We want a dancing toy robot with lights for children from three up, sold as a birthday gift. You switch it on, it shuffles forward over a smooth floor, twists at the waist, pumps both arms and plays tunes, with lights in the face, the chest and the toes. The look is a round helmet, blaster hands on fat forearms with slim elbows, and big sneakers. Plan for 200,000 a year.

It goes into a gift box that is 170 mm high, 145 wide and 140 deep inside, whatever position it was switched off in. Keep it under 400 g with batteries. It runs on three AA cells (up to 14.5 x 50.5 mm), so 4.5 V, and should draw about 1.6 W while dancing. The dance should sit between 60 and 90 beats a minute, and the robot should travel at least 15 mm/s or children lose interest. It should stay up when tilted 10 degrees.

Children will grab it. If one holds a foot or an arm while it runs, or bends an arm by hand, nothing may strip and it must carry on afterwards. A shoe has to take 70 N pushed forward or back, and a hand the 90 N pull of the toy standard, sideways too. The batteries may only be reached with a tool, the fastener must stay with the cover, and a cell put in backwards must do no harm.

# The design

## What the brief turns into

- At 400 g the toy weighs 3.9 N. With a grip of 0.5, a shoe can push with about 2 N.
- 60 to 90 beats a minute from a small motor at 7,000 rpm asks for a reduction of 78 to 117.
- Two cases size the structure: 70 N along a shoe and 90 N sideways at a hand.
- The power of 1.6 W at 4.5 V is 0.35 A for motor, sound and lamps together.

## One motor, and feet that never leave the floor

| Choice | Taken | Rejected, and why |
|---|---|---|
| Drive | One 130 motor for legs, waist and arms | Two motors: the twist would drift out of step with the feet, and a second gear train and clutch would have to fit in |
| Gait | Shuffle on one-way rollers | Lifting steps: the body must balance on one shoe with its mass about 80 mm up |
| Reduction | Four spur stages, about 65% efficient | Worm at about 35%: 16 N mm at the crank, where 13 is needed |
| Cells | Flat in the helmet | Torso: beside the 35 mm gearbox only 12 to 16 mm is left, and levers and cranks need it |
| Body split | Left and right shells | Front and rear: the shoulder bores would lie across the mould's pull |

Cells in the head raise the mass centre. I accept that, and put a castor ahead of the waist axis and a skid under each heel.

## From motor to crank

Three stages of 10:30 at module 0.5 and one of 10:34 at module 0.6 make 91.8:1, so with the motor at 7,000 rpm the crank turns at 76 rpm. The motor's 0.5 N mm becomes 0.5 x 91.8 x 0.65 = 30 N mm.

| Axis | Needs | Has |
|---|---|---|
| Crank | Legs 2 N x 5.6 mm = 11 N mm, waist about 2 | 30 N mm running |
| Waist | About 10 N mm, estimated | (30 - 11) x 28 / 5.4 = 99 N mm from the crank's pin, some 11 degrees each way |
| Shoulder | 0.14 N x 30 mm = 4 N mm | 16 N mm before the lever lets go |

The output gear is loose on a toothed hub, and a spring presses it on with 9 N. On 45-degree flanks at a mean radius of 3.9 mm that holds 35 N mm without friction and about 53 at a friction of 0.2. I take 90 N mm as the ceiling. A stalled motor would reach 160, so the clutch slips first.

## Legs that keep the shoe level

Each end of the crankshaft carries an eccentric with 2.2 mm throw, half a turn apart. It rocks a forked link on a fixed 2 mm rod, 14 mm below the crank and 35.6 above the ankle. The shoe moves 2.2 x 35.6 / 14 = 5.6 mm each way. An equal idler link 11 mm behind keeps it level.

The fork is worst off with the crank on its fore-and-aft dead centre; well away from there the clutch slips first. A push of 70 N on the shoe then puts 70 x 35.6 / 14 = 178 N on one tine. Its weakest section, 5 mm below the contact, sees 178 x 5 / 12.2 = 73 MPa. That is too much for plain nylon, so the forked link is glass-filled and the idler is not.

Each roller has 20 hard saw teeth beside a soft tyre. Its axle floats by 0.65 mm: when the shoe moves back, the teeth run onto a pawl and the roller locks. Of the 11.2 mm stroke I allow 4 mm for play. Two steps of 7.2 mm a turn at 76 rpm make 18 mm/s.

## Twist drives the arms

A pin on the left crank runs between two ribs in the torso and twists it. Each shoulder has an 11.5 mm lever whose pin stands in a slot of the fixed gearbox, so the twist rocks the arms 17 degrees each way, one up and one down. The lever sits in a greased 35-degree V under a 4.5 N spring. A forced arm rides out of the V and slides back.

## Materials and processes at 200,000 a year

| Pieces | Material | Process | What it asks of the shape |
|---|---|---|---|
| Shells, lid, tray, mask, ears, bezel, bowl, ring, shoes, toe caps | ABS | Injection moulding | Walls mostly 1.4 to 1.5, ribs mostly 1 to 1.5, draft mostly 0.55 to 0.7 degrees |
| Arms | PC+ABS | Injection moulding | The same, with the gate near the solid elbow, 5.5 thick in each half |
| Face panel, chest lens, hands | PC | Injection moulding | Gates on hidden flanges where there are any |
| Gearbox, output gear, idler links | PA6 | Injection moulding | Bearings moulded in |
| Leg links | PA6-GF30 | Injection moulding | Flat plate with trunnions |
| Other gears, hub, bushes, cranks, rollers, levers, castor fork and wheel | Acetal | Injection moulding | The fork takes two slides |
| Tyres | TPU | Injection moulding | Hexagon bore |
| Battery contacts | Spring steel 301, nickel plated | Stamping | One strip, 0.35 thick |
| Crankshaft | 11SMnPb30 | Sawn hexagon bar, ends turned and milled | Flats set the cranks' phase |
| Castor stem | C10C, zinc plated | Cold heading | A head, a shoulder and a thinner tip |
| Springs | Spring steel | Coiling | Closed ends |
| Diffuser | PET | Die cutting | Flat |
| Board | FR4 | Etched, populated | 36 x 20 |

Bought in are the motor, 28 mm speaker, slide switch, LEDs, plugs and sockets, steel pins, screws, washers, insert, ribbon and cells.

## Wires across a turning waist

The board slides into rails at the back of the helmet. Cells, motor and speaker each have a plug of their own pitch, because a lamp on the motor's socket would get 4.5 V with no resistor. The four lamps share one type, which is harmless if swapped. Motor and toe leads run down the back with a slack bow. Notches in the waist ring hold them, so that the twist doesn't work the solder joints.

Two ribs at each plus contact keep a reversed cell off, and a transistor guards the board as well. A resettable 1.1 A fuse follows.

## Order of assembly and service

1. Build the crankshaft with its clutch, load the right gearbox half and close it.
2. Close each shoe round rollers, lamp, toe cap and links. Glue and screw each arm together round its hand.
3. Fit castor, shoes and gearbox to the bowl. Push in the rods, screw down the waist ring and press on the cranks.
4. Fit ears, arms and levers to the shells. Set the left shell on the hips, add tray, face, board and speaker, then close the right shell.
5. Test it, glue the chest bezel across the seam, and fit cells and lid.

The bezel seals the body, so inside it only the cells can be changed. That keeps the lens away from a child and gives up repair.

## Check against the brief

| Target | Verdict |
|---|---|
| Box 170 x 145 x 140 | Met: 151 high; through the whole dance about 127 wide and 124 deep |
| Under 400 g | To be weighed: I estimate 285 to 325 g |
| 4.5 V, 1.6 W | Three AA cells fit, at 14.8 pitch and with 51.6 between the contact strips; 0.35 A to be tested |
| 60 to 90 beats | Not shown: 76 at 30 N mm, but 11,500 x 4.5 / 6 / 91.8 = 94 unloaded, so about 86 at the 13 needed, and fresh cells may pass 90. To be measured from fresh to flat cells; if it runs too fast, the reduction must grow |
| 15 mm/s | To be tested: 18 estimated, resting on the 4 mm of lost play |
| 10-degree tilt | To be tested: atan(26/80) = 18 degrees backward and about atan(18/80) = 13 sideways with one foot forward, if the mass centre is where I estimate it |
| Held or forced limbs | To be tested: the clutch's slip torque depends on friction |
| 70 N on a shoe | Link holds: 73 MPa, where damp glass-filled nylon breaks at about 100; rod, towers and ankle cradles to be tested |
| 90 N at a hand | Missed at the walls round the shoulder journal; the elbow holds by calculation, its glued seam to be tested |
| Battery cover, reversed cell | Met: captive screw; ribs and guard transistor |

At the barrel tips, 90 N sideways makes about 40 MPa in the shoulder journal, close to where ABS yields. The arms are therefore PC+ABS, which yields at about 55. A 9 mm elbow would see 90 x 35 / 72 = 44 MPa of bending plus 20 MPa of twist, together 56, even if both halves acted as one. At 11 mm it sees 90 x 35 / 131 = 24 plus 11, together 31 MPa, and still looks slim beside a 26 mm forearm. The hollow forearm just ahead of it sees 90 x 42 / 200 = 19 MPa.

Loose halves would bend the elbow at twice the stress, so they are glued as well as screwed. The twist shears the seam too: at one edge it has to carry those 11 MPa and 1 MPa from the pull itself, about 12 MPa, which is to be tested. Unbraced, the elbow would end on the drum's bare 1.4 mm wall, so three ribs in each half run on from it toward the journal.

The shoulder still misses the pull. Its moment of 90 x 58 = 5,200 N mm has to cross the shell's 1.5 mm wall round the bearing. Taken as a clamped ring, that wall sees about 90 MPa, twice what ABS bears. The drum's 1.4 mm inner wall takes the same moment beside its ribs. How drum and shell can spread it has to be worked out before release, and the model doesn't have that yet.

Two points are open on the board: the voice chip's pin-out needs checking against its data sheet, and the heat in the speaker's transistors is to be measured.

design.py (build123d, millimetres) builds the pieces and their assembly, and ends with product, the parts list, where each made piece names the folder of its shop programs. Its other words: bodies: what moves as one, the first standing still; joins: how the copies of a body hold; joints: a tree, each at 0 in the pose drawn; loops: pins that close a linkage; couples: gears, screws, belts and cables; followers: pushed along until they touch; rolls: how it runs on the floor; springs: their two ends; cables: drawn only; order: each copy with the way it comes from, and how far; show: about six seconds of the product at work; along: threaded on before the wire is fixed; yearly: how many are made in a year; spec: the ratings, loads, sizes and flows of such a product; drives: what moves each axis; tools: tool points with their payload. Part 1 of 3:

FILE: design.py
"""Dancing toy robot: one motor shuffles the shoes and twists the waist, and the twist pumps the arms."""
import functools
import math
from bisect import bisect
from collections import namedtuple
from itertools import accumulate

from build123d import *

# z is up, +x is the robot's left, the face looks toward -y. The waist axis is x = y = 0.

# All mouldings
WALL, THIN, RIB = 1.5, 1.4, 1.2  # big shells, small shells, ribs
DRAFT = 0.7
PLAY = 0.15  # a side, between mouldings that slip together
SCREW_D, PILOT, CLEAR_HOLE = 2.2, 1.7, 2.5  # tapping screws ST2.2
SCREW_LONG, SCREW_SHORT = 9.5, 6.5
BOSS_D, WELL_D, WELL_FLOOR = 4.4, 4.7, 2.0  # screw bosses and the wells that the heads sit in
PIN_D, PIN_TIGHT, PIN_CLOSE, PIN_FREE = 2.0, 1.96, 2.1, 2.2  # steel pins and shafts; their press, guiding and running holes
KNURL_D = 2.2  # over the straight knurl of a shaft, where a moulding is pressed on; drawn plain
WASHER_BORE, WASHER_D, WASHER_T = 2.7, 6, 0.5  # ISO 7089, M2.5

# Helmet: a ball that runs forward into the visor
BALL_Y, BALL_Z, BALL_R = 10.5, 106.3, 44.5
VISOR_Y, VISOR_Z, VISOR_TILT, VISOR_LIP, VISOR_EDGE = -41.2, 108, 10, 1.6, 1
HELMET_ROWS = [  # y, tilt, top, bottom, half width, half length of the flat crown
    (VISOR_Y - 0.2, VISOR_TILT, 136.8, 79.2, 45.6, 16.5),
    (-34, 8, 137.4, 78.5, 45.5, 16),
    (-26.5, 6, 139, 77, 45.1, 14),
    (-19, 4, 141.5, 74, 44.7, 11),
    (-11.5, 2, 144.9, 69, 44.4, 7),
    (-4, 0, 148.2, 64.3, 44.4, 3),
    (3, 0, 150.1, 62.4, 44.3, 0.6)]
FACE_W, FACE_H, FACE_T, FACE_SET, FACE_FLANGE = 84.4, 51.6, 1.8, 0.3, 0.8  # one smooth, smoked plate
MASK_T, FACE_LEDGE = 1, 2.8  # the light mask behind it, and the ledge that carries both
FACE_BACK = -FACE_SET - FACE_T - MASK_T
DIFFUSER_T, DIFFUSER_W, DIFFUSER_H = 0.25, 72, 44
BROW = [(5, 8), (26.3, 17), (29, 11.6), (21.7, 9.4), (8.8, 5.6), (5.5, 5.4)]
EYE_X, EYE_Z, EYE_R = 16.4, 0.6, 9.7  # the mask's windows: brows, eyes and mouth
PUPIL_R, PUPIL_SHIFT, EYE_GAP = 6.9, 0.7, (-3.5, -0.5)
GLINT = [(-7, -0.5), (-5.6, -0.5), (-5.4, 0.8), (-0.8, 2), (-5, 5), (-7, 4)]
MOUTH_Z, MOUTH_R = -12.7, 8.2

# Crown lid and battery tray
LID_HALF, LID_FRONT, LID_CORNER, LID_BACK = 24.5, -29.5, 33, 43
CROWN_Y, CROWN_R, CROWN_RISE, CROWN_GROOVE = 1, 16.5, 0.3, 1.2
SLOT_L, SLOT_W, SLOT_ANGLE, SLOT_FLOOR = 25, 4.4, -46, 145.2
HOOD_HALF, HOOD_FRONT, HOOD_BACK, HOOD_TOP = 4.4, -40, -33, 141.6
TONGUE_HALF, TONGUE_TIP = 2.9, -36.5
LID_SCREW_Y, LID_RIBS = 37, (-13, 18)
CELL_D, CELL_L, CELL_PITCH = 14.3, 50.3, 14.8  # IEC LR6 (AA)
TRAY_Y, TRAY_FLOOR, TRAY_TOP, TRAY_W = 2.5, 116, 131, 44.6
TRAY_WING, TRAY_WING_L, TRAY_STEP = 29, 26, 18.5  # the wings key it between two bulkheads a side, whose steps reach under its floor
SHELF_X, SHELF_Y, SHELF_TOP = 22.7, (-20, 25), TRAY_TOP + PLAY + THIN  # over the tray's rim; the lid's skirts stand on it
LEDGE_Y, LEDGE_TOP = (-31.6, -25.4), 134.5  # under the lid's front edge and the root of its tongue
RIBBON_W, RIBBON_T, RIBBON_LAP, RIBBON_TAIL = 8, 0.15, 12, 30  # lifts the cells out
SIGN_L, SIGN_W, SIGN_DEEP, SIGN_AT = 5, 1.2, 0.3, 17  # plus and minus in the tray's floor
CELL_WAYS, CELL_PIP = (1, -1, 1), 1.2  # where each plus pole points, along y; its height
KEY_GAP, KEY_W = 5.7, 1.2  # two ribs at each plus contact pass the pole (5.5 at most) and keep a reversed cell off
# ISO 7045 M2 in a heat-set insert. INSERT_D is the hole that its maker asks; the knurl is 0.4 larger and is drawn plain
LID_SCREW_D, LID_SCREW_L, INSERT_D, INSERT_L = 2, 6, 3, 4
KEEPER_D, LID_SEAT = 4.4, 2  # the washer that keeps the screw in the lid; the head's seat above the tray
STRIP, FINGER_W, FINGER_L, FINGER_ANGLE, FINGER_BEND = 0.35, 5, 9, 4, 1.4  # battery contacts
CONTACT_SLIT, CONTACT_LEG, CONTACT_TOP, CONTACT_TAIL, BARB = 2, 2, 2.5, 4.5, 0.4
FINGER_ROOT = 14.5  # above the tray's floor
CONTACT_PLAY, CONTACT_STUD = 0.05, 1.8  # of a leg in its slot; the height of the stud that keeps it upright
CELL_Z = TRAY_FLOOR + CELL_D / 2
FINGER_REACH = (FINGER_L * math.sin(math.radians(FINGER_ANGLE)) + FINGER_BEND * (1 - math.cos(math.radians(FINGER_ANGLE))))
TRAY_L = CELL_L + 2 * (FINGER_REACH + STRIP)
TRAY_HALF = TRAY_W / 2 + THIN  # outside, at the floor
FACE_LED = (0, 2, 97)  # its beam of 120 degrees passes under the tray and reaches the brows' tips, 44 off its axis
LAMP_5, LAMP_3 = (4.8, 4.6), (3, 5.16)  # straw-hat and 3 mm LEDs: diameter, height

# Ears
EAR_Y, EAR_Z, EAR_R, EAR_SEAT, EAR_FACE = 3, 107.3, 19, 36.7, 46.6
DOME_R, DOME_SEAT, DOME_EDGE, DOME_TOP = 13.4, 44.9, 47.1, 52.5
DOME_GROOVE = (16.5, 3.8, 0.6, 45)  # length, width, depth, angle
DOME_LUG_W, DOME_LUG_R = 2, (9.6, 12.2)  # two lugs in the ring's notches keep it from turning
FIN = [(8.5, 122.5), (28.5, 138.7, 1), (37.5, 132.5, 1.5), (29, 116), (17, 108)]  # y, z
FIN_SLOT = [(17.8, 123.8), (25.2, 128.3), (29, 125.2), (25.5, 118.6), (21.4, 117.6)]
FIN_FACE, FIN_LEAN = 42.6, 8  # outer face at the root, and its toe-in
EAR_KEY = 2.4

# Torso, belt and chest
TORSO_ROWS = [(43, 34.6, 32.2, 2.1), (92, 31.3, 21.6, 2.8)]  # z, radius of sides and back, depth of the chest, its fullness
BELT_R, BELT_LOW, BELT_TOP = 37.5, 36.6, 46
LIP_R, LIP_TOP = 33, 38.2  # the belt's lip runs between bowl and waist ring
BEZEL = [(25, 46.2, 2.5), (25, 58.3, 3), (8, 73.2, 3)]  # x, z, corner radius
BEZEL_Y, BEZEL_R, BEZEL_LEAN, BEZEL_RIM, BEZEL_SINK = -34.6, 44, 11.5, 2.3, 0.6
BEZEL_PEGS, PEG_D = (48.6, 71), 2.2
LENS = [(13.6, 50.7, 0.6), (13.6, 61.8, 0.6), (6.6, 69, 0.6)]
LENS_FLANGE, LENS_STEP, LENS_FRAME, FACET, FACET_H = 0.9, 1.6, 1, 3.3, 1.1
CHEST_LED = (0, -22.5, 64)  # its legs end 2.5 clear of the gearbox at full twist
CHEST_WINDOW = 8
HEAD_SCREWS = [(-31, 126.5), (-25.3, 86), (46.8, 98.3)]  # y, z
TORSO_SCREWS = [(27, 53)]  # y, z
SPEAKER_ANGLE, SPEAKER_OUT, SPEAKER_GRIP = 12, 39, 6  # seen from the ball's centre; where its cradles begin
GRILLE = (5, 3.4, 1.6, 18)  # slots, pitch, width, length
BOARD_ANGLE, BOARD_OUT, BOARD_W, BOARD_H, BOARD_T = -40, 32.4, 36, 20, 1.2
RAIL_X, RAIL_LIP, FLARE = 3.5, 0.9, 0.6  # the board slides into two rails a side, whose mouths are flared

# Arms
SHOULDER_Z, SHOULDER_FACE, SHOULDER_PAD_R, SLEEVE_END = 73.5, 35, 12, 27.4
ARM_X, ARM_REST = 44.7, 5.3  # the plane in which the halves meet; the forearm's rise at mid swing
DRUM_R, DRUM_OUT, DRUM_EDGE = 12.6, 8.9, 4.2
JOURNAL_D, JOURNAL_CORE, DRUM_SCREW_AT, DOWEL_AT, ARM_FLOOR = 11.5, 7, 8.3, 7.2, 3
FOREARM_DROP, NECK_D, NECK_AT, NECK_RIB_AT = 15.2, 11, 13, 4.5  # three ribs, this far apart, brace the neck inside the drum
FOREARM = [(7, 5.2), (20, 9.8), (36, 13.2), (40, 12.9), (43, 12)]  # distance ahead of the shoulder, radius
ARM_SCREW_AT, CUFF_LINE = 25, 36
HAND_R, HAND_FLANGE, HAND_BACK, HAND_DOME = 11, 11.7, 39.3, 8
HAND_FLAT, HAND_SEAT = 26.5, -8.5  # where the flange's flat lies, on the hand and in the left outer arm
BARREL_D, BARREL_BORE, BARREL_CIRCLE, BARREL_TIP = 5.2, 2.2, 6.5, 55.8
LEVER_L, LEVER_T, LEVER_HUB, LEVER_PIN, LEVER_SLOT = 11.5, 2.2, 6.7, 3, 3.6
# A spring seats the lever's ridge in a greased V in the journal. It drives with 16 N mm, four times the arm's need; forced to the belt, it lifts 2.2 and slides back
RIDGE_D, RIDGE_ANGLE, RIDGE_SINK, SPIGOT_D = 7.8, 35, 1.2, 4.4
RIDGE_RISE = RIDGE_D / 2 * math.tan(math.radians(RIDGE_ANGLE))
ARM_SPRING_WIRE, ARM_SPRING_D, ARM_SPRING_COILS, ARM_SPRING_FREE, ARM_SPRING_L, ARM_SPRING_SINK = 0.5, 5.8, 2.5, 7.7, 5.1, 1.2  # 4.5 N, and 2.35 of travel

# Hip bowl, waist ring and castor
BOWL_R, BOWL_TOP, BOWL_LOW, BOWL_ROUND = 36.7, 36.45, 13, 21.5
RING_R, RING_LOW, RING_T, RING_SKIRT, RING_PLAY = 35.2, 38.4, 1.6, 2.6, 0.3
LUG_AT, LUG_W, LUG_T, REAR_SCREW_Y = (22, -13.5), 7, 2, 23
NOTCH_Y, NOTCH_W, MOTOR_NOTCH, TOE_NOTCH = 21, 1.1, 13, 16.5  # they hold the leads, so that the twist doesn't work their solder joints
POST_Y, POST_D, POST_LOW, POST_TOP = -30.2, 7.8, 16.2, 29.5
POST_NECK, POST_BODY, POST_BLEND = 2.6, 9.2, 1.5
STEM_D, STEM_TIP_D, STEM_TIP_L, STEM_HEAD_D, STEM_HEAD_T = 4.4, 3.6, 6, 6.5, 1.4  # steel; its knurled tip is pressed into the fork up to the shoulder
STEM_TOP = POST_TOP + 2 * PLAY
CASTOR_TRAIL, CASTOR_D, CASTOR_W, CASTOR_CHEEK, CASTOR_HALF = 4.6, 9, 5.4, 2.8, 8

# Gearbox
BOX_HALF = 17.5
BOX = [(10, 18, 4), (17, 36, 4), (17, 47, 4), (13.5, 64, 4), (4.5, 71), (4.5, 91, 2.5), (-4.5, 91, 2.5), (-4.5, 71.5),
       (-20, 58.6, 5), (-24.4, 46, 5), (-24.4, 37, 5), (-14, 18, 4)]  # y, z, corner radius
BOX_SCREWS = [(12.3, 35), (-16.8, 30), (0, 75)]
MODULE, LAST_MODULE, PINION_TEETH, WHEEL_TEETH, OUTPUT_TEETH, SHIFT, BACKLASH = 0.5, 0.6, 10, 30, 34, 0.3, 0.08
WHEEL_W, PINION_W, LAST_PINION_W, OUTPUT_W, GEAR_STEP, FIRST_GEAR_X = 2, 3.2, 4, 3, 2.7, -15
PINION_X, PINION_HUB = FIRST_GEAR_X - 0.6, 3.7
TRAIN_ANGLES = (207, 254, 326, 290)  # from the crankshaft down to the motor, shaft to shaft
GEAR_SHAFT_L, ROD_L, GEAR_TOWER_D, FUNNEL = 36, 52, 3.8, 0.7  # the gears turn on pins that are pressed home in the right half
MOTOR_X, CRADLE_PLAY = -9.1, 0.13  # the cradle's draft closes this play round the can
CRANK_Z, HEX, HEX_TIGHT, HEX_L, HEX_CHAMFER = 58, 3, 2.94, 51, 0.4  # the shaft's corners are knurled under bushes and cranks
FLAT_DEEP, FLAT_L = 0.7, 5.3  # a flat at each end lets a crank on in one position only
BUSH_D, BUSH_FLANGE, BUSH_IN, BUSH_OUT, BUSH_SPIGOT = 5.4, 8, 14.4, 20.7, 1.2
CLUTCH_D, CLUTCH_T, CLUTCH_TEETH, CLUTCH_TOOTH, CLUTCH_SLEEVE = 10, 1.8, 6, 0.7, 5.6
SPRING_WIRE, SPRING_D, SPRING_COILS, SPRING_FREE = 0.65, 7.6, 7, 30
THROW, ECCENTRIC_D, DISC_R, DISC_T = 2.2, 10.2, 7.8, 1.5
WAIST_THROW, WAIST_PHASE, WAIST_PIN, WAIST_PIN_TAPER, WAIST_PIN_END = 5.4, 45, 2.7, 7, 30
WAIST_RIB_X, WAIST_SLOT = 27.5, 4.0

# Legs: two equal links a side keep the shoe level
LINK_X, LINK_T, LINK_GAP, LINK_EYE, LEG_EYE, TINE_W = 21, 3, 11, 2.8, 4.5, 4.3
GUIDE_Z, GUIDE_HALF = 49, 8  # a rib of the gearbox and the crank's disc keep the fork from twisting
FORK_HALF = ECCENTRIC_D / 2 + PLAY + TINE_W
ROD_Z, ANKLE_Z, TRUNNION_D, TRUNNION_L, TRUNNION_PLAY = 44, 8.4, 3, 2.2, 0.12
LEG_SWING = math.degrees(math.asin(THROW / (CRANK_Z - ROD_Z)))
STRIDE = (ROD_Z - ANKLE_Z) * THROW / (CRANK_Z - ROD_Z)  # each way
STEP = 2 * STRIDE - 4  # less what the links' play, the hips' yaw and the ratchets lose

# Shoes: u runs across the shoe, v from toe to heel
SHOE_AT, SHOE_SPLAY = (32.6, -23.5), 22.7
SOLE_LOW, SOLE_TOP, SOLE_EDGE = 2, 8.1, 0.8
SKID_V, SKID_W, SKID_LOW = 50, 9, 0.4  # under the heel: it catches the toy when it rocks back
SOLE = [(0, -25), (9, -22.6), (15.2, -16), (18.2, -6), (19, 6), (17.8, 21), (15, 37), (10.4, 47.5), (0, 52)]
UPPER_ROWS = [(-13.3, 14.7, 23.5), (-6, 16.6, 24.6), (2, 17.4, 25), (11, 17.3, 25), (21, 16.2, 24), (30, 14.8, 22),
              (37, 13.3, 20.5), (43, 11.2, 19.5), (47, 8.6, 18.5), (49.2, 5.2, 17.5)]  # v, half width, top
SHOE_FULL, SHOE_GAP = 2.4, 1  # fullness of the sections; clearance under the bowl
CAP_V, CAP_R, CAP_TOP, CAP_BACK = -8.9, 14.4, 22.7, -11
CAP_RIB_T, CAP_RIB_L, CAP_RIB_LOW = 0.9, 3.6, 20.1  # in the upper, behind the cap's crown
EYELETS, EYELET_D, EYELET_HOLE, LACE_W, LACE_H = [(12.2, -8), (13.2, -1.2)], 2.8, 1.3, 1.3, 0.8
SHOE_SCREWS, SHOE_SEAT = [(35, -29), (31, 0)], 5.6  # x, y
ROLLERS = [(30, -18), (14.6, 14.7)]  # x, y
ROLLER_D, ROLLER_W, ROLLER_HUB, TYRE_W, AXLE_L, FLOAT = 9, 4.6, 4.8, 2.4, 8, 0.65
RATCHET_D, RATCHET_W, RATCHET_TEETH, RATCHET_TOOTH, PAWL_GAP = 7.4, 2, 20, 0.75, 0.1  # hard saw teeth beside the tyre, clear of the floor
TOE_LED_V, TOE_LED_Z, TOE_LED_TURN = -14.5, 11, 35  # it stands under the translucent toe cap

TWIST = -7.5
TWIST_MOST, SWING_MOST = 11.5, 17
SWING = math.degrees(math.asin((BOX_HALF - THIN / 2) * math.tan(math.radians(-TWIST)) / LEVER_L))


def polar(r, angle, at=(0, 0)):
    return (at[0] + r * math.cos(math.radians(angle)), at[1] + r * math.sin(math.radians(angle)))


# Shafts from the crankshaft to the motor (y, z), and the turn at which each gear's teeth mesh
SHAFTS, PHASES = [(0, CRANK_Z)], [0]
for (teeth, module), way in zip([(OUTPUT_TEETH, LAST_MODULE), *[(WHEEL_TEETH, MODULE)] * 3], TRAIN_ANGLES):
    SHAFTS.append(polar(module * (teeth + PINION_TEETH) / 2, way, SHAFTS[-1]))
    PHASES.append(way + 180 + 180 / PINION_TEETH - (PHASES[-1] - way) * teeth / PINION_TEETH)
MOTOR_AT = SHAFTS[-1]
RATIO = OUTPUT_TEETH * WHEEL_TEETH**3 / PINION_TEETH**4  # 92:1
MOTOR_RPM = 7000  # under load at 4.5 V
OUTPUT_X = FIRST_GEAR_X + 3 * GEAR_STEP
SPRING_X = OUTPUT_X + OUTPUT_W
SPRING_L = BUSH_IN - SPRING_X
RODS = [(0, ROD_Z), (LINK_GAP, ROD_Z)]
RING_SCREWS = [LUG_AT, (-LUG_AT[0], LUG_AT[1]), (0, REAR_SCREW_Y)]
SOLE_FLOOR = SOLE_LOW + THIN

XY, YZ = Plane.XY, Plane.YZ
FRONT = Plane.XZ  # x, z; heights run toward -y
VISOR = Plane((0, VISOR_Y, VISOR_Z), x_dir=(1, 0, 0), z_dir=(0, *polar(1, 180 + VISOR_TILT)))
CHEST = Plane((0, BEZEL_Y, BELT_TOP), x_dir=(1, 0, 0), z_dir=(0, *polar(1, 180 - BEZEL_LEAN)))
SHOE = Plane((*SHOE_AT, 0), x_dir=(*polar(1, SHOE_SPLAY), 0), z_dir=(0, 0, 1))
TOE_LAMP = Plane(SHOE.from_local_coords((0, TOE_LED_V, TOE_LED_Z)), x_dir=(*polar(1, SHOE_SPLAY + TOE_LED_TURN), 0), z_dir=(0, 0, 1))  # the leads leave along its y


def back_plane(angle):
    """Faces out of the back of the helmet, from the ball's centre."""
    return Plane((0, BALL_Y, BALL_Z), x_dir=(1, 0, 0), z_dir=(0, *polar(1, angle)))


def back_side(angle):
    """The same seen from the side: outward, across, and x as the height."""
    return Plane((0, BALL_Y, BALL_Z), x_dir=(0, *polar(1, angle)), z_dir=(1, 0, 0))


# Bought units: 130 motor, 28 mm speaker, slide switch
DC_MOTOR_D = 20.1  # can diameter
DC_MOTOR_FLATS = [15.1]  # thickness over the can's flats; none if it is round
DC_MOTOR_BODY = 25  # length of the can and its end cap
DC_MOTOR_CAP = 5  # length of the end cap
DC_MOTOR_TABS = 3  # length of the terminals behind it
DC_MOTOR_SHAFT = 2  # shaft diameter, round
DC_MOTOR_SHAFT_L = 9  # shaft's end from the front
DC_MOTOR_BOSS = 6.1  # boss round the shaft, diameter
DC_MOTOR_BOSS_H = 1.6  # boss height
DC_MOTOR_SCREWS = []  # threads in the front from the middle, along x; none if it is clamped
DC_MOTOR_THREAD = 0  # their thread
DC_MOTOR_VENTS = []  # cooling windows in the can, height; none if closed
SPEAKER_D = 28  # outside diameter
SPEAKER_H = 5  # depth over all
SPEAKER_RIM = 2  # width of the gasket on the rim
SPEAKER_RIM_H = 0.6  # gasket thickness
SPEAKER_TRAY = 2.6  # basket depth, rim to floor
SPEAKER_FLOOR = 22  # diameter of the basket's floor
SPEAKER_CUP = 13.5  # magnet cup diameter
SPEAKER_VENT = 2.2  # vents in the floor
SLIDE_SWITCH_L = 12.7  # body length along the travel
SLIDE_SWITCH_W = 6.9  # body width
SLIDE_SWITCH_H = 8  # body height, along the lever
SLIDE_SWITCH_TURN = 0  # 0: lever up from the board, 90: lever level with the board
SLIDE_SWITCH_MID = 4.0  # height of the body's middle above the board
SLIDE_SWITCH_LEVER = 4  # how far the lever stands out
SLIDE_SWITCH_LEVER_X = 4  # lever size along the travel
SLIDE_SWITCH_LEVER_Y = 3  # lever size across
SLIDE_SWITCH_TRAVEL = 4  # travel from one position to the next
SLIDE_SWITCH_WAYS = 2  # positions
SLIDE_SWITCH_PINS = [[-4.7, 0], [0, 0], [4.7, 0]]  # pins' places on the board, x and y
SLIDE_SWITCH_PEGS = []  # x of the frame's solder legs, if it has them
SLIDE_SWITCH_PIN, SWITCH_HOLE = 1.2, 1.6  # pin width, and its hole in the board
Series = namedtuple("Series", "pitch length width height shift hole pin tail mated")  # shift: the body's middle beside the pins; mated: height with the plug in
PH = Series(2, 5.9, 4.5, 6, 0.55, 0.75, 0.5, 3.4, 8)  # JST PH, 2 ways
EH = Series(2.5, 7.5, 3.8, 6, 0.3, 1, 0.64, 3.2, 8.1)  # JST EH, 2 ways
ZH = Series(1.5, 4.5, 3.5, 4.5, 0.45, 0.73, 0.5, 2.7, 5.6)  # JST ZH, 2 ways
PICOBLADE = Series(1.25, 4.25, 3.2, 4.2, -0.45, 0.5, 0.3, 2.3, 5.4)  # Molex PicoBlade, 2 ways
SOCKET_WALL, SOCKET_FLOOR = 0.6, 1.8
# On the board's inner face. Cells, speaker and motor each have a pitch of their own; only the lamps, which have one pin-out, share a plug
SOCKETS = {"cells": (EH, -12.4, -6.2), "speaker": (PICOBLADE, 0, -6), "face": (PH, 12, -6), "chest": (PH, -4.4, 6), "motor": (ZH, 4.4, 6),
           "left toe": (PH, 13.2, 6), "right toe": (PH, -13.2, 6)}
LEAD_D = 0.9  # 28 AWG


# ---------------------------------------------------------------- sketches and drafted features

def polygon(corners):
    """A polygon; a third number rounds that corner."""
    points = [c[:2] for c in corners]
    if sum(a[0] * b[1] - a[1] * b[0] for a, b in zip(points, points[1:] + points[:1])) < 0:
        points.reverse()
    with BuildSketch() as sketch:
        Polygon(*points, align=None)
        for corner in corners:
            if len(corner) > 2:
                fillet(sketch.vertices().sort_by_distance((*corner[:2], 0))[0], corner[2])
    return sketch.face()


def rect(x0, x1, y0, y1, r=0):
    return polygon([(x, y, r) if r else (x, y) for x, y in ((x0, y0), (x1, y0), (x1, y1), (x0, y1))])


def both_sides(half):
    return [*half, *((-c[0], *c[1:]) for c in reversed(half) if c[0])]


def oval(length, width, at=(0, 0), angle=0):
    with BuildSketch() as sketch:
        with Locations(at):
            SlotOverall(length, width, rotation=angle)
    return sketch.face()


def hexagon(across_flats):
    return polygon([polar(across_flats / math.sqrt(3), 60 * k) for k in range(6)])


def grown(face, by):
    return Face(face.outer_wire().offset_2d(by, kind=Kind.INTERSECTION))


def prism(plane, face, start, end, draft=DRAFT):
    """The face, laid on the plane at height start and drawn to end; it narrows toward end."""
    laid, way = plane.offset(start) * face, plane.z_dir * math.copysign(1, end - start)
    if laid.normal_at().dot(way) < 0:
        laid = -laid
    return Solid.extrude_taper(laid, way * abs(end - start), draft) if draft else Solid.extrude(laid, way * abs(end - start))


def peg(plane, at, d, start, end, draft=DRAFT):
    """A round boss or core pin, d across at its end and wider toward its start."""
    base = Plane(plane.from_local_coords((*at, start)), x_dir=plane.x_dir, z_dir=plane.z_dir * math.copysign(1, end - start))
    length = abs(end - start)
    if not draft:
        return Solid.make_cylinder(d / 2, length, base)
    return Solid.make_cone(d / 2 + length * math.tan(math.radians(draft)), d / 2, length, base)


def lead_in(plane, at, d, mouth, inward, size=0.3):
    """The chamfer at a hole's mouth."""
    return peg(plane, at, d - 0.1, mouth - inward * 0.1, mouth + inward * (size + 0.05), 45)


def turned(plane, corners, angle=360):
    """A profile of radius and height, revolved about the plane's normal."""
    return plane * Solid.revolve(Plane.XZ * polygon(corners), angle, Axis.Z)


def clipped(shape, room, less=()):
    """What lies of a rib or boss inside a shell."""
    with BuildPart() as part:
        add(shape)
        if less:
            add(list(less), mode=Mode.SUBTRACT)
        add(room, mode=Mode.INTERSECT)
    return part.part


def spline_through(fine, ways, count=24):
    """A spline through evenly spaced points of a finely divided curve."""
    run = [0, *accumulate((b - a).length for a, b in zip(fine, fine[1:]))]
    spots = [(bisect(run, s := run[-1] * k / count) - 1, s) for k in range(1, count)]
    points = [fine[0], *(fine[i] + (fine[i + 1] - fine[i]) * ((s - run[i]) / (run[i + 1] - run[i])) for i, s in spots), fine[-1]]
    return Edge.make_spline(points, [Vector(w).normalized() * (run[-1] / count) for w in ways], parameters=list(range(count + 1)), scale=False)


def arch(plane, height, right, left, full=(2, 2), flat=0, count=24):
    """A section that stands on the plane's x axis, from +right over the height to -left. Its flanks lean in by the draft."""
    lean, fine = math.tan(math.radians(1)), [Vector(right, 0)]
    for k in range(1, 200):
        turn, side = k * math.pi / 200, k > 100
        rise = flat + (height - flat) * math.sin(turn) ** (2 / full[side])
        fine.append(Vector(math.copysign(abs(math.cos(turn)) ** (2 / full[side]), math.cos(turn)) * ((right, left)[side] - lean * rise), rise))
    fine.append(Vector(-left, 0))
    return plane * Wire([spline_through(fine, [(-lean, 1), (-lean, -1)], count), Edge.make_line(fine[-1], fine[0])])


def gear_outline(teeth, shift, module=MODULE):
    """Involute teeth, 20 degrees; the first lies on +x."""
    pitch, pressure = module * teeth / 2, math.radians(20)
    base, tip, root = pitch * math.cos(pressure), pitch + module * (1 + shift), pitch - module * (1.25 - shift)
    thick = module * (math.pi / 2 + 2 * shift * math.tan(pressure)) - BACKLASH / 2

    def half(r):
        angle = math.acos(min(base / r, 1))
        return math.degrees(thick / 2 / pitch + math.tan(pressure) - pressure - math.tan(angle) + angle)

    foot = max(base, root)
    with BuildSketch() as sketch:
        with BuildLine():
            for k in range(teeth):
                mid = 360 * k / teeth
                for side in (-1, 1):
                    ThreePointArc(*(polar(r, mid + side * half(r)) for r in (foot, (foot + tip) / 2, tip)))
                    if root < base:
                        Line(polar(root, mid + side * half(root)), polar(base, mid + side * half(base)))
                Line(polar(tip, mid - half(tip)), polar(tip, mid + half(tip)))
                Line(polar(root, mid + half(root)), polar(root, mid + 360 / teeth - half(root)))
        make_face()
    return sketch.face()


def mirrored(part):
    with BuildPart() as other:
        add(part.mirror(YZ))
    return other.part


# ---------------------------------------------------------------- the skin; wall gives the same shape further in

@functools.cache
def helmet(wall=0.0, lip=0.0):
    """The left half of the helmet."""
    sections = []
    for k, (y, tilt, top, low, half, flat) in enumerate(HELMET_ROWS):
        a, b = HELMET_ROWS[max(k - 1, 0)], HELMET_ROWS[min(k + 1, len(HELMET_ROWS) - 1)]
        up, down = (abs(z - VISOR_Z) / math.cos(math.radians(tilt)) - wall * math.hypot(1, (b[i] - a[i]) / (b[0] - a[0])) for i, z in ((2, top), (3, low)))
        plane = Plane((0, y + lip * (k == 0), VISOR_Z), x_dir=(0, *polar(1, 90 + tilt)), z_dir=(-0.01 * (k == 0), *polar(1, tilt)))  # the rim has draft
        sections.append(arch(plane, half - wall, up, down, flat=flat))
    for angle in (0, 10, 20, 30, 40, 50, 60, 70, 79, 87):
        r, y = polar(BALL_R - wall, angle)
        sections.append(arch(Plane((0, BALL_Y + y, BALL_Z), x_dir=(0, 0, 1), z_dir=(0, 1, 0)), r, r, r))
    return Solid.make_loft(sections)


@functools.cache
def torso(wall=0.0):
    """The left half of the torso: round at the back, flatter at the chest."""
    return Solid.make_loft([arch(Plane((0, 0, z), x_dir=(0, -1, 0), z_dir=(0, 0, 1)), r - wall, chest - wall, r - wall, (full, 2))
                            for z, r, chest, full in TORSO_ROWS], ruled=True)


def half_turned(corners):
    return turned(Plane((0, 0, 0), x_dir=(0, -1, 0), z_dir=(0, 0, 1)), corners, 180)


@functools.cache
def whole(skin, wall):
    """Both halves of helmet or torso."""
    with BuildPart() as part:
        add([skin(wall), skin(wall).mirror(YZ)])
    return part.part


def bowl_profile(wall, top=BOWL_TOP):
    return [(0, BOWL_LOW + wall), (BOWL_R - 1.2 - wall, BOWL_LOW + wall, BOWL_ROUND - wall), (BOWL_R - wall, top), (0, top)]


@functools.cache
def instep(wall=0.0):
    """The left shoe's upper, from the toe cap to the heel."""
    sections = []
    for k, (v, half, top) in enumerate(UPPER_ROWS):
        a, b = UPPER_ROWS[max(k - 1, 0)], UPPER_ROWS[min(k + 1, len(UPPER_ROWS) - 1)]
        last = k == len(UPPER_ROWS) - 1
        half -= wall * min(math.hypot(1, (b[1] - a[1]) / (b[0] - a[0])), 1.2)
        v -= 0.5 if wall > 0 and k == 0 else wall * max(0, k - len(UPPER_ROWS) + 4) / 3  # the room is open at the toe and ends inside the heel
        low = SOLE_FLOOR - (wall > 0)
        plane = Plane((0, v, low), x_dir=(1, 0, 0), z_dir=(0, *polar(1, 180 + 2 * last - (k == 0))))  # both ends have draft
        sections.append(arch(plane, top - wall - low, half, half, (SHOE_FULL, SHOE_FULL), count=16))
    return SHOE * Solid.make_loft(sections)


def bowl_room(gap):
    """The room that the bowl takes, as seen from a shoe through its stride."""
    profile = bowl_profile(-gap, BOWL_TOP)
    with BuildPart() as room:
        add(turned(Plane((0, -STRIDE, 0), x_dir=(-1, 0, 0), z_dir=(0, 0, 1)), profile, 180))
        add(prism(FRONT, polygon(both_sides(profile[1:3])), STRIDE, -BOWL_R, 0))
    return room.part


def toe_dome(wall):
    r, high = CAP_R - wall, CAP_TOP - SOLE_FLOOR - wall
    fine = [Vector((r - 0.02 * high * math.sin(t) ** (2 / SHOE_FULL)) * abs(math.cos(t)) ** (2 / SHOE_FULL), high * math.sin(t) ** (2 / SHOE_FULL))
            for t in (k * math.pi / 200 for k in range(100))] + [Vector(0, high)]
    with BuildPart() as dome:
        with BuildSketch(Plane.YZ):
            with BuildLine():
                add(spline_through(fine, [(-0.02, 1), (-1, 0)], 8))
                Polyline((0, high), (0, 0), (r, 0))
            make_face()
        revolve(axis=Axis.Z)
    return dome.part


def sole_outline(inset=0.0):
    with BuildSketch() as sketch:
        with BuildLine():
            outline = Spline(*both_sides(SOLE), periodic=True, mode=Mode.PRIVATE)
            spots = [(outline @ (k / 36), outline % (k / 36)) for k in range(36)]
            Spline(*(p + Vector(-t.Y, t.X) * inset for p, t in spots), periodic=True)
        make_face()
    return sketch.face()


def chest_front(depth):
    """All that lies behind the bezel's curved face, so much further in."""
    return peg(Plane(CHEST.from_local_coords((0, 0, -BEZEL_R)), x_dir=-CHEST.z_dir, z_dir=CHEST.y_dir), (0, 0), 2 * (BEZEL_R - depth), -40, 70, 0)


# ---------------------------------------------------------------- helmet and torso

def lid_outline(gap):
    with BuildSketch() as sketch:
        with BuildLine():
            half, front, tongue = LID_HALF - gap, LID_FRONT + gap, TONGUE_HALF - gap
            Polyline(*both_sides([(tongue - 0.1, TONGUE_TIP + 3 * gap), (tongue, front), (half, front + 0.4), (half, LID_CORNER - 2 * gap)])[:4])
            ThreePointArc((half, LID_CORNER - 2 * gap), (0, LID_BACK - 2 * gap), (-half, LID_CORNER - 2 * gap))
            Polyline((-half, LID_CORNER - 2 * gap), (-half, front + 0.4), (-tongue, front), (0.1 - tongue, TONGUE_TIP + 3 * gap), (tongue - 0.1, TONGUE_TIP + 3 * gap))
        make_face()
    return sketch.face()


def lid_window():
    return prism(XY, lid_outline(0), SHELF_TOP - THIN / 2, BALL_Z + BALL_R + 3, 0)


def visor_opening(less=0.0):
    """An oval whose straight top and bottom spread toward the seam by the draft."""
    r, flat = FACE_H / 2 + PLAY - less, (FACE_W - FACE_H) / 2
    with BuildSketch() as sketch:
        with BuildLine():
            Polyline((flat, r), (-1, r + 0.25), (-1, -r - 0.25), (flat, -r))
            ThreePointArc((flat, -r), (flat + r, 0), (flat, r))
        make_face()
    return sketch.face()


def shell_windows():
    """The left half's openings: face, lid, chest light, bezel pegs, speaker slots and switch."""
    count, pitch, width, length = GRILLE
    back, slots = BALL_R - 2 * WALL - 1, [(k * pitch, length / 2 - 1.5 * abs(k)) for k in range(-(count // 2), count // 2 + 1)]
    return [prism(VISOR, visor_opening(), 2, -VISOR_LIP - 1, 0),
            lid_window(),
            peg(FRONT, (0, CHEST_LED[2]), CHEST_WINDOW, 22, 36, 0),
            *(peg(FRONT, (0, z), PEG_D + 0.1, 22, 34, 0) for z in BEZEL_PEGS),
            *(prism(back_plane(SPEAKER_ANGLE), polygon([(-1, y - width / 2 - 0.12), (end, y - width / 2, 0.7), (end, y + width / 2, 0.7), (-1, y + width / 2 + 0.12)]), back, BALL_R + 2, 0)
              for y, end in slots),
            prism(back_plane(BOARD_ANGLE), rect(-1, SLIDE_SWITCH_TRAVEL + 0.5, -2, 2), back, BALL_R + 2, 0)]


def bar(plane, x0, x1, y0, y1, tip, root, r=0):
    """A rib along the shells' pull, x0 to x1 by y0 to y1 at its tip and thicker toward its root."""
    lean = (root - tip) * math.tan(math.radians(0.55))
    return prism(plane, rect(x0 - lean, x1 + lean, y0 - lean, y1 + lean, r), root, tip, 0.55)


def lid_seat():
    """The shelf over the tray's rim and the ledge at the front, on which the lid lies."""
    low, (y0, y1) = TRAY_TOP + PLAY, LEDGE_Y
    ramp = prism(FRONT, polygon([(SHELF_X - 1, low - 1), (SHELF_X + 3, low - 0.9), (SHELF_X - 1, low + 1.1)]), -40, 40, 0)
    top = LEDGE_TOP - LID_HALF * math.tan(math.radians(0.55))  # at the seam
    return [bar(YZ, *SHELF_Y, low, SHELF_TOP, SHELF_X, 38) - ramp, bar(YZ, y0 + 0.3, y1 - 0.3, top - RIB, top, 0, 32),
            bar(YZ, y0 + 0.3, LID_FRONT + 0.6, top - RIB / 2, HOOD_TOP, 0, 32) - lid_window()]


def tray_cradle():
    """Two bulkheads: the tray stands on their steps and stops on their edges, with its wing between them."""
    under, side, lean = TRAY_FLOOR - THIN - 0.05, TRAY_HALF + 0.1, (TRAY_TOP - TRAY_FLOOR + THIN) * math.tan(math.radians(DRAFT))
    profile = polygon([(TRAY_STEP, under - 3), (TRAY_STEP, under - 1.5), (TRAY_STEP + 2.5, under - 0.05), (side, under), (side + lean, TRAY_TOP + 1),
                       (LID_HALF + 0.3, TRAY_TOP + 1), (LID_HALF + 0.3, 146), (44, 146), (44, under - 13)])
    walls = [sorted((TRAY_Y + s * (TRAY_WING_L / 2 + 2 * PLAY), TRAY_Y + s * (TRAY_WING_L / 2 + 2 * PLAY + 1))) for s in (-1, 1)]
    return [clipped(bar(YZ, y0, y1, 100, 148, TRAY_STEP - 1, 45), prism(FRONT, profile, -40, 40, 0)) for y0, y1 in walls]


def board_rails():
    """The block, and what is cut from it: the board's slot with its flared mouth, and the room for the board's parts."""
    side, half, end = back_side(BOARD_ANGLE), BOARD_H / 2, BOARD_W / 2
    slot, lip = rect(BOARD_OUT - 0.2, BOARD_OUT + BOARD_T + 0.2, -half - 0.2, half + 0.2), 0.2 + FLARE + 0.8
    stops = [prism(side, rect(0, 50, s * (half - 1.5), s * BOARD_H), end + PLAY, 40, 0) for s in (-1, 1)]
    return (bar(side, BOARD_OUT - lip, BOARD_OUT + BOARD_T + lip, -half - lip, half + lip, RAIL_X, 31, 1),
            [prism(side, slot, RAIL_X - 0.1, 31.1, 0.55) - stops, prism(side, grown(slot, FLARE), RAIL_X - 0.1, RAIL_X + 2.4, 15),
             prism(side, rect(20, 50, RAIL_LIP - half - PLAY, half + PLAY - RAIL_LIP), RAIL_X - 1, end - 1.5, 0.55)])


def speaker_cradle():
    """The block, and its groove for the speaker's rim, which opens toward the seam."""
    bore, rim, back, front = SPEAKER_D / 2 - SPEAKER_RIM, SPEAKER_D / 2 + PLAY, SPEAKER_OUT - SPEAKER_RIM_H - 0.6, SPEAKER_OUT + 0.1
    groove = [(0, back - 5), (bore, back - 5), (bore, back - 0.5), (rim, back), (rim, front), (bore, front + 0.5), (bore, BALL_R + 1), (0, BALL_R + 1)]
    return bar(back_side(SPEAKER_ANGLE), back - 1.5, BALL_R, -bore + 0.4, bore - 0.4, SPEAKER_GRIP, 27, 1), [turned(back_plane(SPEAKER_ANGLE), groove)]


def ear_recess(wall):
    """The seat of the ring and its fin in the helmet's side."""
    fin = grown(polygon([corner[:2] for corner in FIN]), PLAY + wall)
    return [peg(YZ, (EAR_Y, EAR_Z), 2 * (EAR_R + PLAY + wall), 50, EAR_SEAT - wall, 1), prism(YZ, fin, EAR_SEAT - wall, 50, -1)]


@functools.cache
def shell_half():
    """What the two shells share, as the left one."""
    shoulder, ear, inside = (0, SHOULDER_Z), (EAR_Y, EAR_Z), helmet(WALL / 2)
    with BuildPart() as room:
        add([helmet(WALL, THIN), torso(WALL)])
        add(half_turned([(0, BELT_LOW - 1), (LIP_R, BELT_LOW - 1), (LIP_R, LIP_TOP - 0.1), (BELT_R - WALL, LIP_TOP), (BELT_R - WALL, BELT_TOP - WALL - 0.3), (0, BELT_TOP - WALL + 2.2)]))
        add(peg(YZ, shoulder, 2 * (SHOULDER_PAD_R - WALL), 20, SHOULDER_FACE, 1))
        add(peg(YZ, shoulder, 2 * (DRUM_R + 0.6 + WALL), 50, SHOULDER_FACE - WALL, -1), mode=Mode.SUBTRACT)
        add(ear_recess(WALL), mode=Mode.SUBTRACT)
    with BuildPart() as shell:
        rim = helmet().faces().sort_by(Axis.Y)[0].edges().filter_by(GeomType.LINE, reverse=True).sort_by(SortBy.LENGTH)[-1]
        add([helmet().fillet(VISOR_EDGE, [rim]), torso()])
        add(half_turned([(0, BELT_LOW), (LIP_R - 0.2, BELT_LOW), (BELT_R, BELT_LOW + 0.25, 0.6), (BELT_R, BELT_TOP - 0.4, 1.3), (0, BELT_TOP + 2.2)]))
        add(peg(YZ, shoulder, 2 * SHOULDER_PAD_R, 20, SHOULDER_FACE, 1))
        add(peg(YZ, shoulder, 2 * (DRUM_R + 0.6), 50, SHOULDER_FACE, 1), mode=Mode.SUBTRACT)
        add(ear_recess(0), mode=Mode.SUBTRACT)
        add(room.part, mode=Mode.SUBTRACT)
        add(shell_windows(), mode=Mode.SUBTRACT)
        # hood over the lid's tongue
        hood = prism(YZ, rect(HOOD_FRONT, HOOD_BACK, HOOD_TOP - 6, HOOD_TOP, 0.8), 0, HOOD_HALF, 2)
        hood = hood.fillet(0.5, hood.faces().sort_by(Axis.X)[-1].edges())
        add(hood - helmet(WALL / 2) - prism(YZ, rect(TONGUE_TIP + 0.1, HOOD_BACK + 1, TRAY_TOP, HOOD_TOP - THIN), -1, TONGUE_HALF - 0.25, 0))
        # ledge behind the face and its mask
        behind = FACE_BACK - 0.1
        add(clipped(prism(Plane(VISOR.origin, x_dir=VISOR.y_dir, z_dir=(1, 0, 0)), rect(-35, 35, behind - 2.1, behind), 45, 0, 0.55), inside, [prism(VISOR, visor_opening(FACE_LEDGE), 0, -8, 0)]))
        for rib in lid_seat():
            add(clipped(rib, inside))
        for rib in tray_cradle():
            add(clipped(rib, inside, ear_recess(WALL / 2)))
        for block, cuts in (board_rails(), speaker_cradle()):
            add(clipped(block, inside, cuts))
        # shoulder bearing, and the ear's screw hole and key
        add(peg(YZ, shoulder, JOURNAL_D + 3.6, SHOULDER_FACE - 1, SLEEVE_END))
        add([peg(YZ, shoulder, JOURNAL_D + 2 * PLAY, SHOULDER_FACE + 1, SLEEVE_END - 0.1, 0.55), lead_in(YZ, shoulder, JOURNAL_D + 0.5, SHOULDER_FACE, -1, 0.5)], mode=Mode.SUBTRACT)
        add(peg(YZ, ear, CLEAR_HOLE, EAR_SEAT + 1, EAR_SEAT - WALL - 1, 0), mode=Mode.SUBTRACT)
        add(prism(YZ, rect(EAR_Y - EAR_KEY / 2, EAR_Y + EAR_KEY / 2, EAR_Z - EAR_R + THIN + 0.3, EAR_Z - EAR_R + 4.5), EAR_SEAT - 0.5, EAR_SEAT + 2.5))
    return shell.part


def shell_screws():
    return [(at, helmet(WALL / 2)) for at in HEAD_SCREWS] + [(at, torso(WALL / 2)) for at in TORSO_SCREWS]


def make_left_shell():
    flank = torso(WALL / 2) + peg(YZ, (0, SHOULDER_Z), 2 * SHOULDER_PAD_R - WALL, 20, SHOULDER_FACE - WALL / 2, 0)
    with BuildPart() as shell:
        add(shell_half())
        for at, inside in shell_screws():  # bosses, whose tips centre in the right shell
            add([clipped(peg(YZ, at, BOSS_D, 45, 0, 0.55), inside), peg(YZ, at, BOSS_D - 0.15, 0, -0.8, 3)])
            add([peg(YZ, at, PILOT - 0.1, -1, 14, 0.55), lead_in(YZ, at, PILOT + 0.2, -0.8, 1)], mode=Mode.SUBTRACT)
        for s in (-1, 1):  # the crank's pin runs between two ribs and twists the waist
            lean = 8 * math.tan(math.radians(DRAFT))
            y0, y1 = sorted((s * (WAIST_SLOT / 2 - lean), s * (WAIST_SLOT / 2 + THIN + lean)))
            add(clipped(prism(YZ, rect(y0, y1, CRANK_Z - WAIST_THROW - 2.5, SHOULDER_Z - JOURNAL_D / 2 - 0.5), WAIST_RIB_X + 8, WAIST_RIB_X), flank))
            foot = s * (WAIST_SLOT / 2 + THIN / 2)  # a gusset where the crank stands on dead centre
            add(clipped(prism(YZ, rect(*sorted((foot, foot + s * 4.5)), CRANK_Z - 0.8, CRANK_Z + 0.8), WAIST_RIB_X + 8, WAIST_RIB_X + 0.3), flank))
    return shell.part


def make_right_shell():
    with BuildPart() as shell:
        add(shell_half())
        for at, inside in shell_screws():  # screw wells
            add(clipped(peg(YZ, at, WELL_D + 2 * RIB, 45, 0), inside))
            add([peg(YZ, at, WELL_D, 48, WELL_FLOOR + 0.8, 0.55), peg(YZ, at, CLEAR_HOLE, -1, 4, 0), peg(YZ, at, BOSS_D + 0.2, -0.1, 0.8, 3)], mode=Mode.SUBTRACT)
    return mirrored(shell.part)

def make_crown_lid():
    crown, screw, inside = (0, CROWN_Y), (0, LID_SCREW_Y), whole(helmet, WALL / 2)
    top = BALL_Z + BALL_R + 3
    with BuildPart() as lid:
        add(prism(XY, lid_outline(PLAY), TRAY_TOP, top, 0))
        add(whole(helmet, 0.0), mode=Mode.INTERSECT)
        add(peg(XY, crown, 2 * (CROWN_R + CROWN_GROOVE), TRAY_TOP, top, 0) - whole(helmet, 0.6), mode=Mode.SUBTRACT)
        add(clipped(peg(XY, crown, 2 * CROWN_R - 0.4, TRAY_TOP + 5, top, 2), whole(helmet, -CROWN_RISE)))
        add(whole(helmet, WALL), mode=Mode.SUBTRACT)
        # the slot in the crown's boss
        add(clipped(prism(XY, oval(SLOT_L + 2 * THIN, SLOT_W + 2 * THIN, crown, SLOT_ANGLE), top, SLOT_FLOOR - THIN), inside))
        add(prism(XY, oval(SLOT_L, SLOT_W, crown, SLOT_ANGLE), top, SLOT_FLOOR, 2), mode=Mode.SUBTRACT)
        # tongue, the lip and skirts that lie on the shells, ribs over the cells and the screw's well
        add(prism(XY, rect(-TONGUE_HALF + 0.5, TONGUE_HALF - 0.5, TONGUE_TIP + 0.7, HOOD_BACK), HOOD_TOP - 4.6, HOOD_TOP - THIN - 0.1, 3))
        add(clipped(prism(XY, rect(1.5 - LID_HALF, LID_HALF - 1.5, LID_FRONT + 0.8, LID_FRONT + 2.2), HOOD_TOP, LEDGE_TOP, 0.55), inside))
        over_shelf = [prism(XY, rect(*sorted((s * (SHELF_X - 2 * PLAY), s * 30)), -40, 40), TRAY_TOP - 1, SHELF_TOP, 0) for s in (-1, 1)]
        for y in LID_RIBS:
            add(clipped(prism(XY, rect(0.5 - LID_HALF, LID_HALF - 0.5, y - 0.75, y + 0.75), top, TRAY_TOP, 0.55), inside, over_shelf))
        for s in (-1, 1):
            add(clipped(prism(XY, rect(*sorted((s * (LID_HALF - 1.8), s * (LID_HALF - 0.3))), LID_RIBS[0] - 1, LID_RIBS[1] + 1), SLOT_FLOOR, SHELF_TOP, 0.55), inside))
        add(clipped(peg(XY, screw, WELL_D + 2 * RIB, top, TRAY_TOP), inside))
        add([peg(XY, screw, WELL_D, top, TRAY_TOP + LID_SEAT), peg(XY, screw, LID_SCREW_D + 0.3, top, TRAY_TOP - 1, 0), peg(XY, screw, KEEPER_D + 0.2, TRAY_TOP - 1, TRAY_TOP + WASHER_T + 0.1, 0)], mode=Mode.SUBTRACT)
    return lid.part


def contact_width(cells):
    return (cells - 1) * CELL_PITCH + FINGER_W + 2 * (CONTACT_SLIT + CONTACT_LEG)


def contact_places():
    """Cells spanned, x, and the end of the tray. They put the three cells in series."""
    return [(2, -CELL_PITCH / 2, -1), (2, CELL_PITCH / 2, 1), (1, -CELL_PITCH, 1), (1, CELL_PITCH, -1)]


def make_battery_tray():
    front, back, under = TRAY_Y - TRAY_L / 2, TRAY_Y + TRAY_L / 2, TRAY_FLOOR - THIN
    lean = (TRAY_TOP - TRAY_FLOOR) * math.tan(math.radians(DRAFT))
    bay = rect(-TRAY_W / 2 - lean, TRAY_W / 2 + lean, front - lean, back + lean, 1)
    screw, (_, led_y, led_z) = (0, LID_SCREW_Y), FACE_LED
    with BuildPart() as tray:
        add(prism(XY, grown(bay, THIN), TRAY_TOP, under))
        ends = [(TRAY_WING - 3, -TRAY_WING_L / 2), (TRAY_WING, 1.5 - TRAY_WING_L / 2), (TRAY_WING, TRAY_WING_L / 2 - 1.5), (TRAY_WING - 3, TRAY_WING_L / 2)]
        add(prism(XY, polygon(both_sides([(x, TRAY_Y + y) for x, y in ends])), TRAY_TOP, TRAY_TOP - THIN, 0))
        add(prism(XY, polygon(both_sides([(4, back), (4, LID_SCREW_Y + 3.6, 2.5)])), TRAY_TOP, TRAY_TOP - INSERT_L + 1))
        add(peg(XY, screw, 2 * INSERT_D, TRAY_TOP - 1, TRAY_TOP - INSERT_L - RIB))
        add(prism(XY, bay, TRAY_TOP, TRAY_FLOOR), mode=Mode.SUBTRACT)
        for y0, y1 in ((front - lean - THIN, front - lean), (back + lean, back + lean + THIN)):  # the end walls rise to shield the contacts' edges
            add(prism(XY, rect(1 - TRAY_W / 2, TRAY_W / 2 - 1, y0, y1), TRAY_TOP, TRAY_FLOOR + FINGER_ROOT + CONTACT_TOP + 0.2))
        lane = (TRAY_Y - RIBBON_W / 2 - 0.3, TRAY_Y + RIBBON_W / 2 + 0.3)
        for s in (-1, 1):  # ridges between the cells
            for y0, y1 in ((front + 6, lane[0] - 1), (lane[1] + 1, back - 6)):
                add(prism(XY, rect(s * CELL_PITCH / 2 - 0.7, s * CELL_PITCH / 2 + 0.7, y0, y1), TRAY_FLOOR - 0.1, TRAY_FLOOR + 3.4, 3))
        # the ribbon's lane and its slot
        add([prism(XY, rect(-TRAY_W / 2, TRAY_W / 2, *lane), TRAY_FLOOR - RIBBON_T, TRAY_FLOOR + 1, 0),
             prism(XY, rect(-TRAY_W / 2, RIB - TRAY_W / 2, *lane), under - 1, TRAY_FLOOR, 0)], mode=Mode.SUBTRACT)
        for k, end in enumerate(CELL_WAYS):
            x, wall, key = (k - 1) * CELL_PITCH, TRAY_Y + end * TRAY_L / 2, TRAY_Y + end * (CELL_L / 2 - CELL_PIP)
            slant = prism(YZ, polygon([(wall + end, TRAY_FLOOR - 1), (key - end, TRAY_FLOOR - 1), (key - end, TRAY_TOP - 6), (wall + end, TRAY_TOP)]), -TRAY_W, TRAY_W, 0)
            for s in (-1, 1):
                rib = rect(*sorted((x + s * KEY_GAP / 2, x + s * (KEY_GAP / 2 + KEY_W))), *sorted((key, wall + end * 0.6)))
                add(clipped(prism(XY, rib, TRAY_FLOOR - 0.1, TRAY_TOP, 0.55), slant))
            signs = [oval(SIGN_L, SIGN_W, (x, TRAY_Y + pole * end * SIGN_AT), angle) for pole, angle in ((1, 0), (1, 90), (-1, 0))]
            add([prism(XY, sign, TRAY_FLOOR - SIGN_DEEP, TRAY_FLOOR + 0.1, 0) for sign in signs], mode=Mode.SUBTRACT)
        # the insert sinks to a shoulder
        add([peg(XY, screw, INSERT_D, TRAY_TOP - INSERT_L, TRAY_TOP + 1, 0), peg(XY, screw, LID_SCREW_D + 0.3, under, TRAY_TOP, 0)], mode=Mode.SUBTRACT)
        for cells, x, end in contact_places():  # the contacts' legs pass behind studs and snap through the floor
            wall = TRAY_Y + end * TRAY_L / 2
            face = wall - end * (STRIP + CONTACT_PLAY)
            stud = polygon([(face - end * y, TRAY_FLOOR + z) for y, z in ((0, -0.1), (0, CONTACT_STUD - 0.3), (0.3, CONTACT_STUD), (RIB, CONTACT_STUD), (RIB, -0.1))])
            for s in (-1, 1):
                edge = x + s * contact_width(cells) / 2
                add(prism(YZ, stud, edge, edge - s * RIB, 0))
                add(prism(XY, rect(edge - s * (CONTACT_LEG + BARB), edge + s * 0.05, face, wall), under - 1, TRAY_FLOOR + 1, 0), mode=Mode.SUBTRACT)
        # cradle of the face's LED
        grip = LAMP_5[0] / 2 + 0.05
        add(prism(XY, rect(-4, 4, led_y - 2.6, led_y - 0.8), under + 0.1, led_z - 2))
        add([peg(FRONT, (0, led_z), 2 * grip, -led_y, 6 - led_y, 0), prism(FRONT, polygon(both_sides([(grip, led_z), (grip + PLAY, led_z - 3)])), -led_y, 6 - led_y, 0)], mode=Mode.SUBTRACT)
    return tray.part


def make_ribbon():
    """Glued under the tray, up through its slot, under the three cells and back over them."""
    slot, wall, under, floor, top = RIB - TRAY_W / 2, TRAY_W / 2, TRAY_FLOOR - THIN, TRAY_FLOOR - RIBBON_T, TRAY_FLOOR + CELL_D
    t, tip = RIBBON_T, wall - RIBBON_TAIL
    with BuildPart() as ribbon:
        with BuildSketch(FRONT.offset(-TRAY_Y)):
            add(polygon([(slot + RIBBON_LAP, under), (slot, under), (slot, floor), (wall, floor), (wall, top + t), (tip, top + t), (tip, top), (wall - t, top),
                         (wall - t, floor + t), (slot - t, floor + t), (slot - t, under - t), (slot + RIBBON_LAP, under - t)]))
        extrude(amount=RIBBON_W / 2, both=True)
    return ribbon.part


def contact_outline(cells):
    """x across, y up from the tray's floor. A barb on each leg catches under the floor."""
    half, catch = contact_width(cells) / 2, -THIN - 0.05
    return both_sides([(half - 0.3, -CONTACT_TAIL, 0.5), (half + BARB, catch - 0.4), (half + BARB, catch), (half, catch), (half, FINGER_ROOT + CONTACT_TOP, 1)])


def contact_flat(cells):
    """A contact without its bent fingers."""
    half = contact_width(cells) / 2
    with BuildSketch() as sketch:
        add(polygon(contact_outline(cells)))
        add(rect(CONTACT_LEG - half, half - CONTACT_LEG, -CONTACT_TAIL - 1, 0), mode=Mode.SUBTRACT)
        for k in range(cells):
            x = (k - (cells - 1) / 2) * CELL_PITCH
            add(rect(x - FINGER_W / 2 - CONTACT_SLIT, x + FINGER_W / 2 + CONTACT_SLIT, -1, FINGER_ROOT + 0.8, 0.3), mode=Mode.SUBTRACT)
            add(rect(x - FINGER_W / 2, x + FINGER_W / 2, FINGER_ROOT, FINGER_ROOT + 1))
    return sketch.face()


def contact(cells):
    centre = (STRIP + FINGER_BEND, FINGER_ROOT)  # of the bend: out from the back, and up
    with BuildPart() as part:
        extrude(contact_flat(cells), STRIP, dir=(0, 0, 1))
        for k in range(cells):
            with BuildSketch(Plane(((k - (cells - 1) / 2) * CELL_PITCH, 0, 0), x_dir=(0, 0, 1), z_dir=(-1, 0, 0))):
                with BuildLine():
                    tips = []
                    for r in (FINGER_BEND, FINGER_BEND + STRIP):
                        bend = CenterArc(centre, r, 180, FINGER_ANGLE)
                        tips.append(Line(bend @ 1, bend @ 1 + (bend % 1) * FINGER_L) @ 1)
                    Line(*tips)
                    Line((0, FINGER_ROOT), (STRIP, FINGER_ROOT))
                make_face()
            extrude(amount=FINGER_W / 2, both=True)
    return part.part


def make_bridge_contact():
    return contact(2)


def make_end_contact():
    return contact(1)


def face_windows():
    with BuildSketch() as sketch:
        with Locations((-EYE_X, EYE_Z), (EYE_X, EYE_Z)):
            Circle(EYE_R)
        for s in (-1, 1):
            add(polygon([(s * x, z) for x, z in BROW]))
            with Locations((s * EYE_X + PUPIL_SHIFT, EYE_Z)):
                Circle(PUPIL_R, mode=Mode.SUBTRACT)
            add(polygon([(s * EYE_X + x, z) for x, z in GLINT]))
        add(rect(-FACE_W / 2, FACE_W / 2, *EYE_GAP), mode=Mode.SUBTRACT)
        with BuildLine():
            Line((-MOUTH_R, MOUTH_Z), (MOUTH_R, MOUTH_Z))
            ThreePointArc((MOUTH_R, MOUTH_Z), (0, MOUTH_Z - 0.94 * MOUTH_R), (-MOUTH_R, MOUTH_Z))
        make_face()
    return sketch.sketch


def make_face_panel():
    flange, back = -VISOR_LIP - PLAY, -FACE_SET - FACE_T
    with BuildPart() as panel:
        with BuildSketch(XY.offset(flange)):
            SlotOverall(FACE_W, FACE_H)
        extrude(amount=-flange - FACE_SET)
        fillet(panel.edges().group_by(Axis.Z)[-1], 0.7)
        with BuildSketch(XY.offset(flange)):
            SlotOverall(FACE_W + 2 * FACE_FLANGE, FACE_H + 2 * FACE_FLANGE)
        extrude(amount=FACE_BACK - flange)
        chamfer(panel.edges().group_by(Axis.Z)[0], 0.3)
        with BuildSketch(XY.offset(back)):  # seat of the mask
            SlotOverall(FACE_W - 2 * RIB, FACE_H - 2 * RIB)
        extrude(amount=-MASK_T, mode=Mode.SUBTRACT)
    return panel.part


def make_face_mask():
    with BuildPart() as mask:
        with BuildSketch():
            SlotOverall(FACE_W - 2 * (RIB + PLAY), FACE_H - 2 * (RIB + PLAY))
            add(face_windows(), mode=Mode.SUBTRACT)
        extrude(amount=MASK_T)
    return mask.part


def make_diffuser():
    with BuildPart() as sheet:
        with BuildSketch():
            SlotOverall(DIFFUSER_W, DIFFUSER_H)
        extrude(amount=DIFFUSER_T)
    return sheet.part


EAR = Plane((0, EAR_Y, EAR_Z), x_dir=(0, 1, 0), z_dir=(1, 0, 0))


def dome_notches():
    reach, half = DOME_LUG_R[1] + PLAY, DOME_LUG_W / 2 + 0.1
    return prism(EAR, Rot(0, 0, DOME_GROOVE[3]) * rect(-reach, reach, -half, half), DOME_SEAT - THIN, DOME_SEAT, 0)


@functools.cache
def make_left_ear_ring():
    slope = Plane((FIN_FACE, FIN[0][0], 0), z_dir=(*polar(1, FIN_LEAN), 0))
    with BuildPart() as fin:
        add(prism(YZ, polygon(FIN), EAR_SEAT, EAR_FACE, 2))
        split(bisect_by=slope, keep=Keep.BOTTOM)
        add([prism(YZ, polygon(FIN_SLOT), EAR_FACE, EAR_SEAT + RIB, 1), peg(EAR, (0, 0), 2 * EAR_R - THIN, EAR_SEAT - 1, EAR_FACE, 0)], mode=Mode.SUBTRACT)
    with BuildPart() as ring:
        add(turned(EAR, [(EAR_R, EAR_SEAT), (EAR_R - 0.2, EAR_FACE - 1.2, 1.2), (DOME_R + 0.25, EAR_FACE), (DOME_R + PLAY, DOME_SEAT), (DOME_R - 2.5, DOME_SEAT),
                         (DOME_R - 2.5, DOME_SEAT - THIN), (EAR_R - THIN - 0.2, DOME_SEAT - THIN), (EAR_R - THIN, EAR_SEAT)]))
        add(fin.part)
        for s in (-1, 1):  # fork on the shell's key
            y0, y1 = sorted((s * (EAR_KEY / 2 + 0.05), s * (EAR_KEY / 2 + 0.15 + RIB)))
            add(prism(EAR, rect(y0, y1, 0.9 - EAR_R, 3.2 - EAR_R), DOME_SEAT - 1, EAR_SEAT + 0.5))
        add(dome_notches(), mode=Mode.SUBTRACT)
    return ring.part


def make_right_ear_ring():
    return mirrored(make_left_ear_ring())
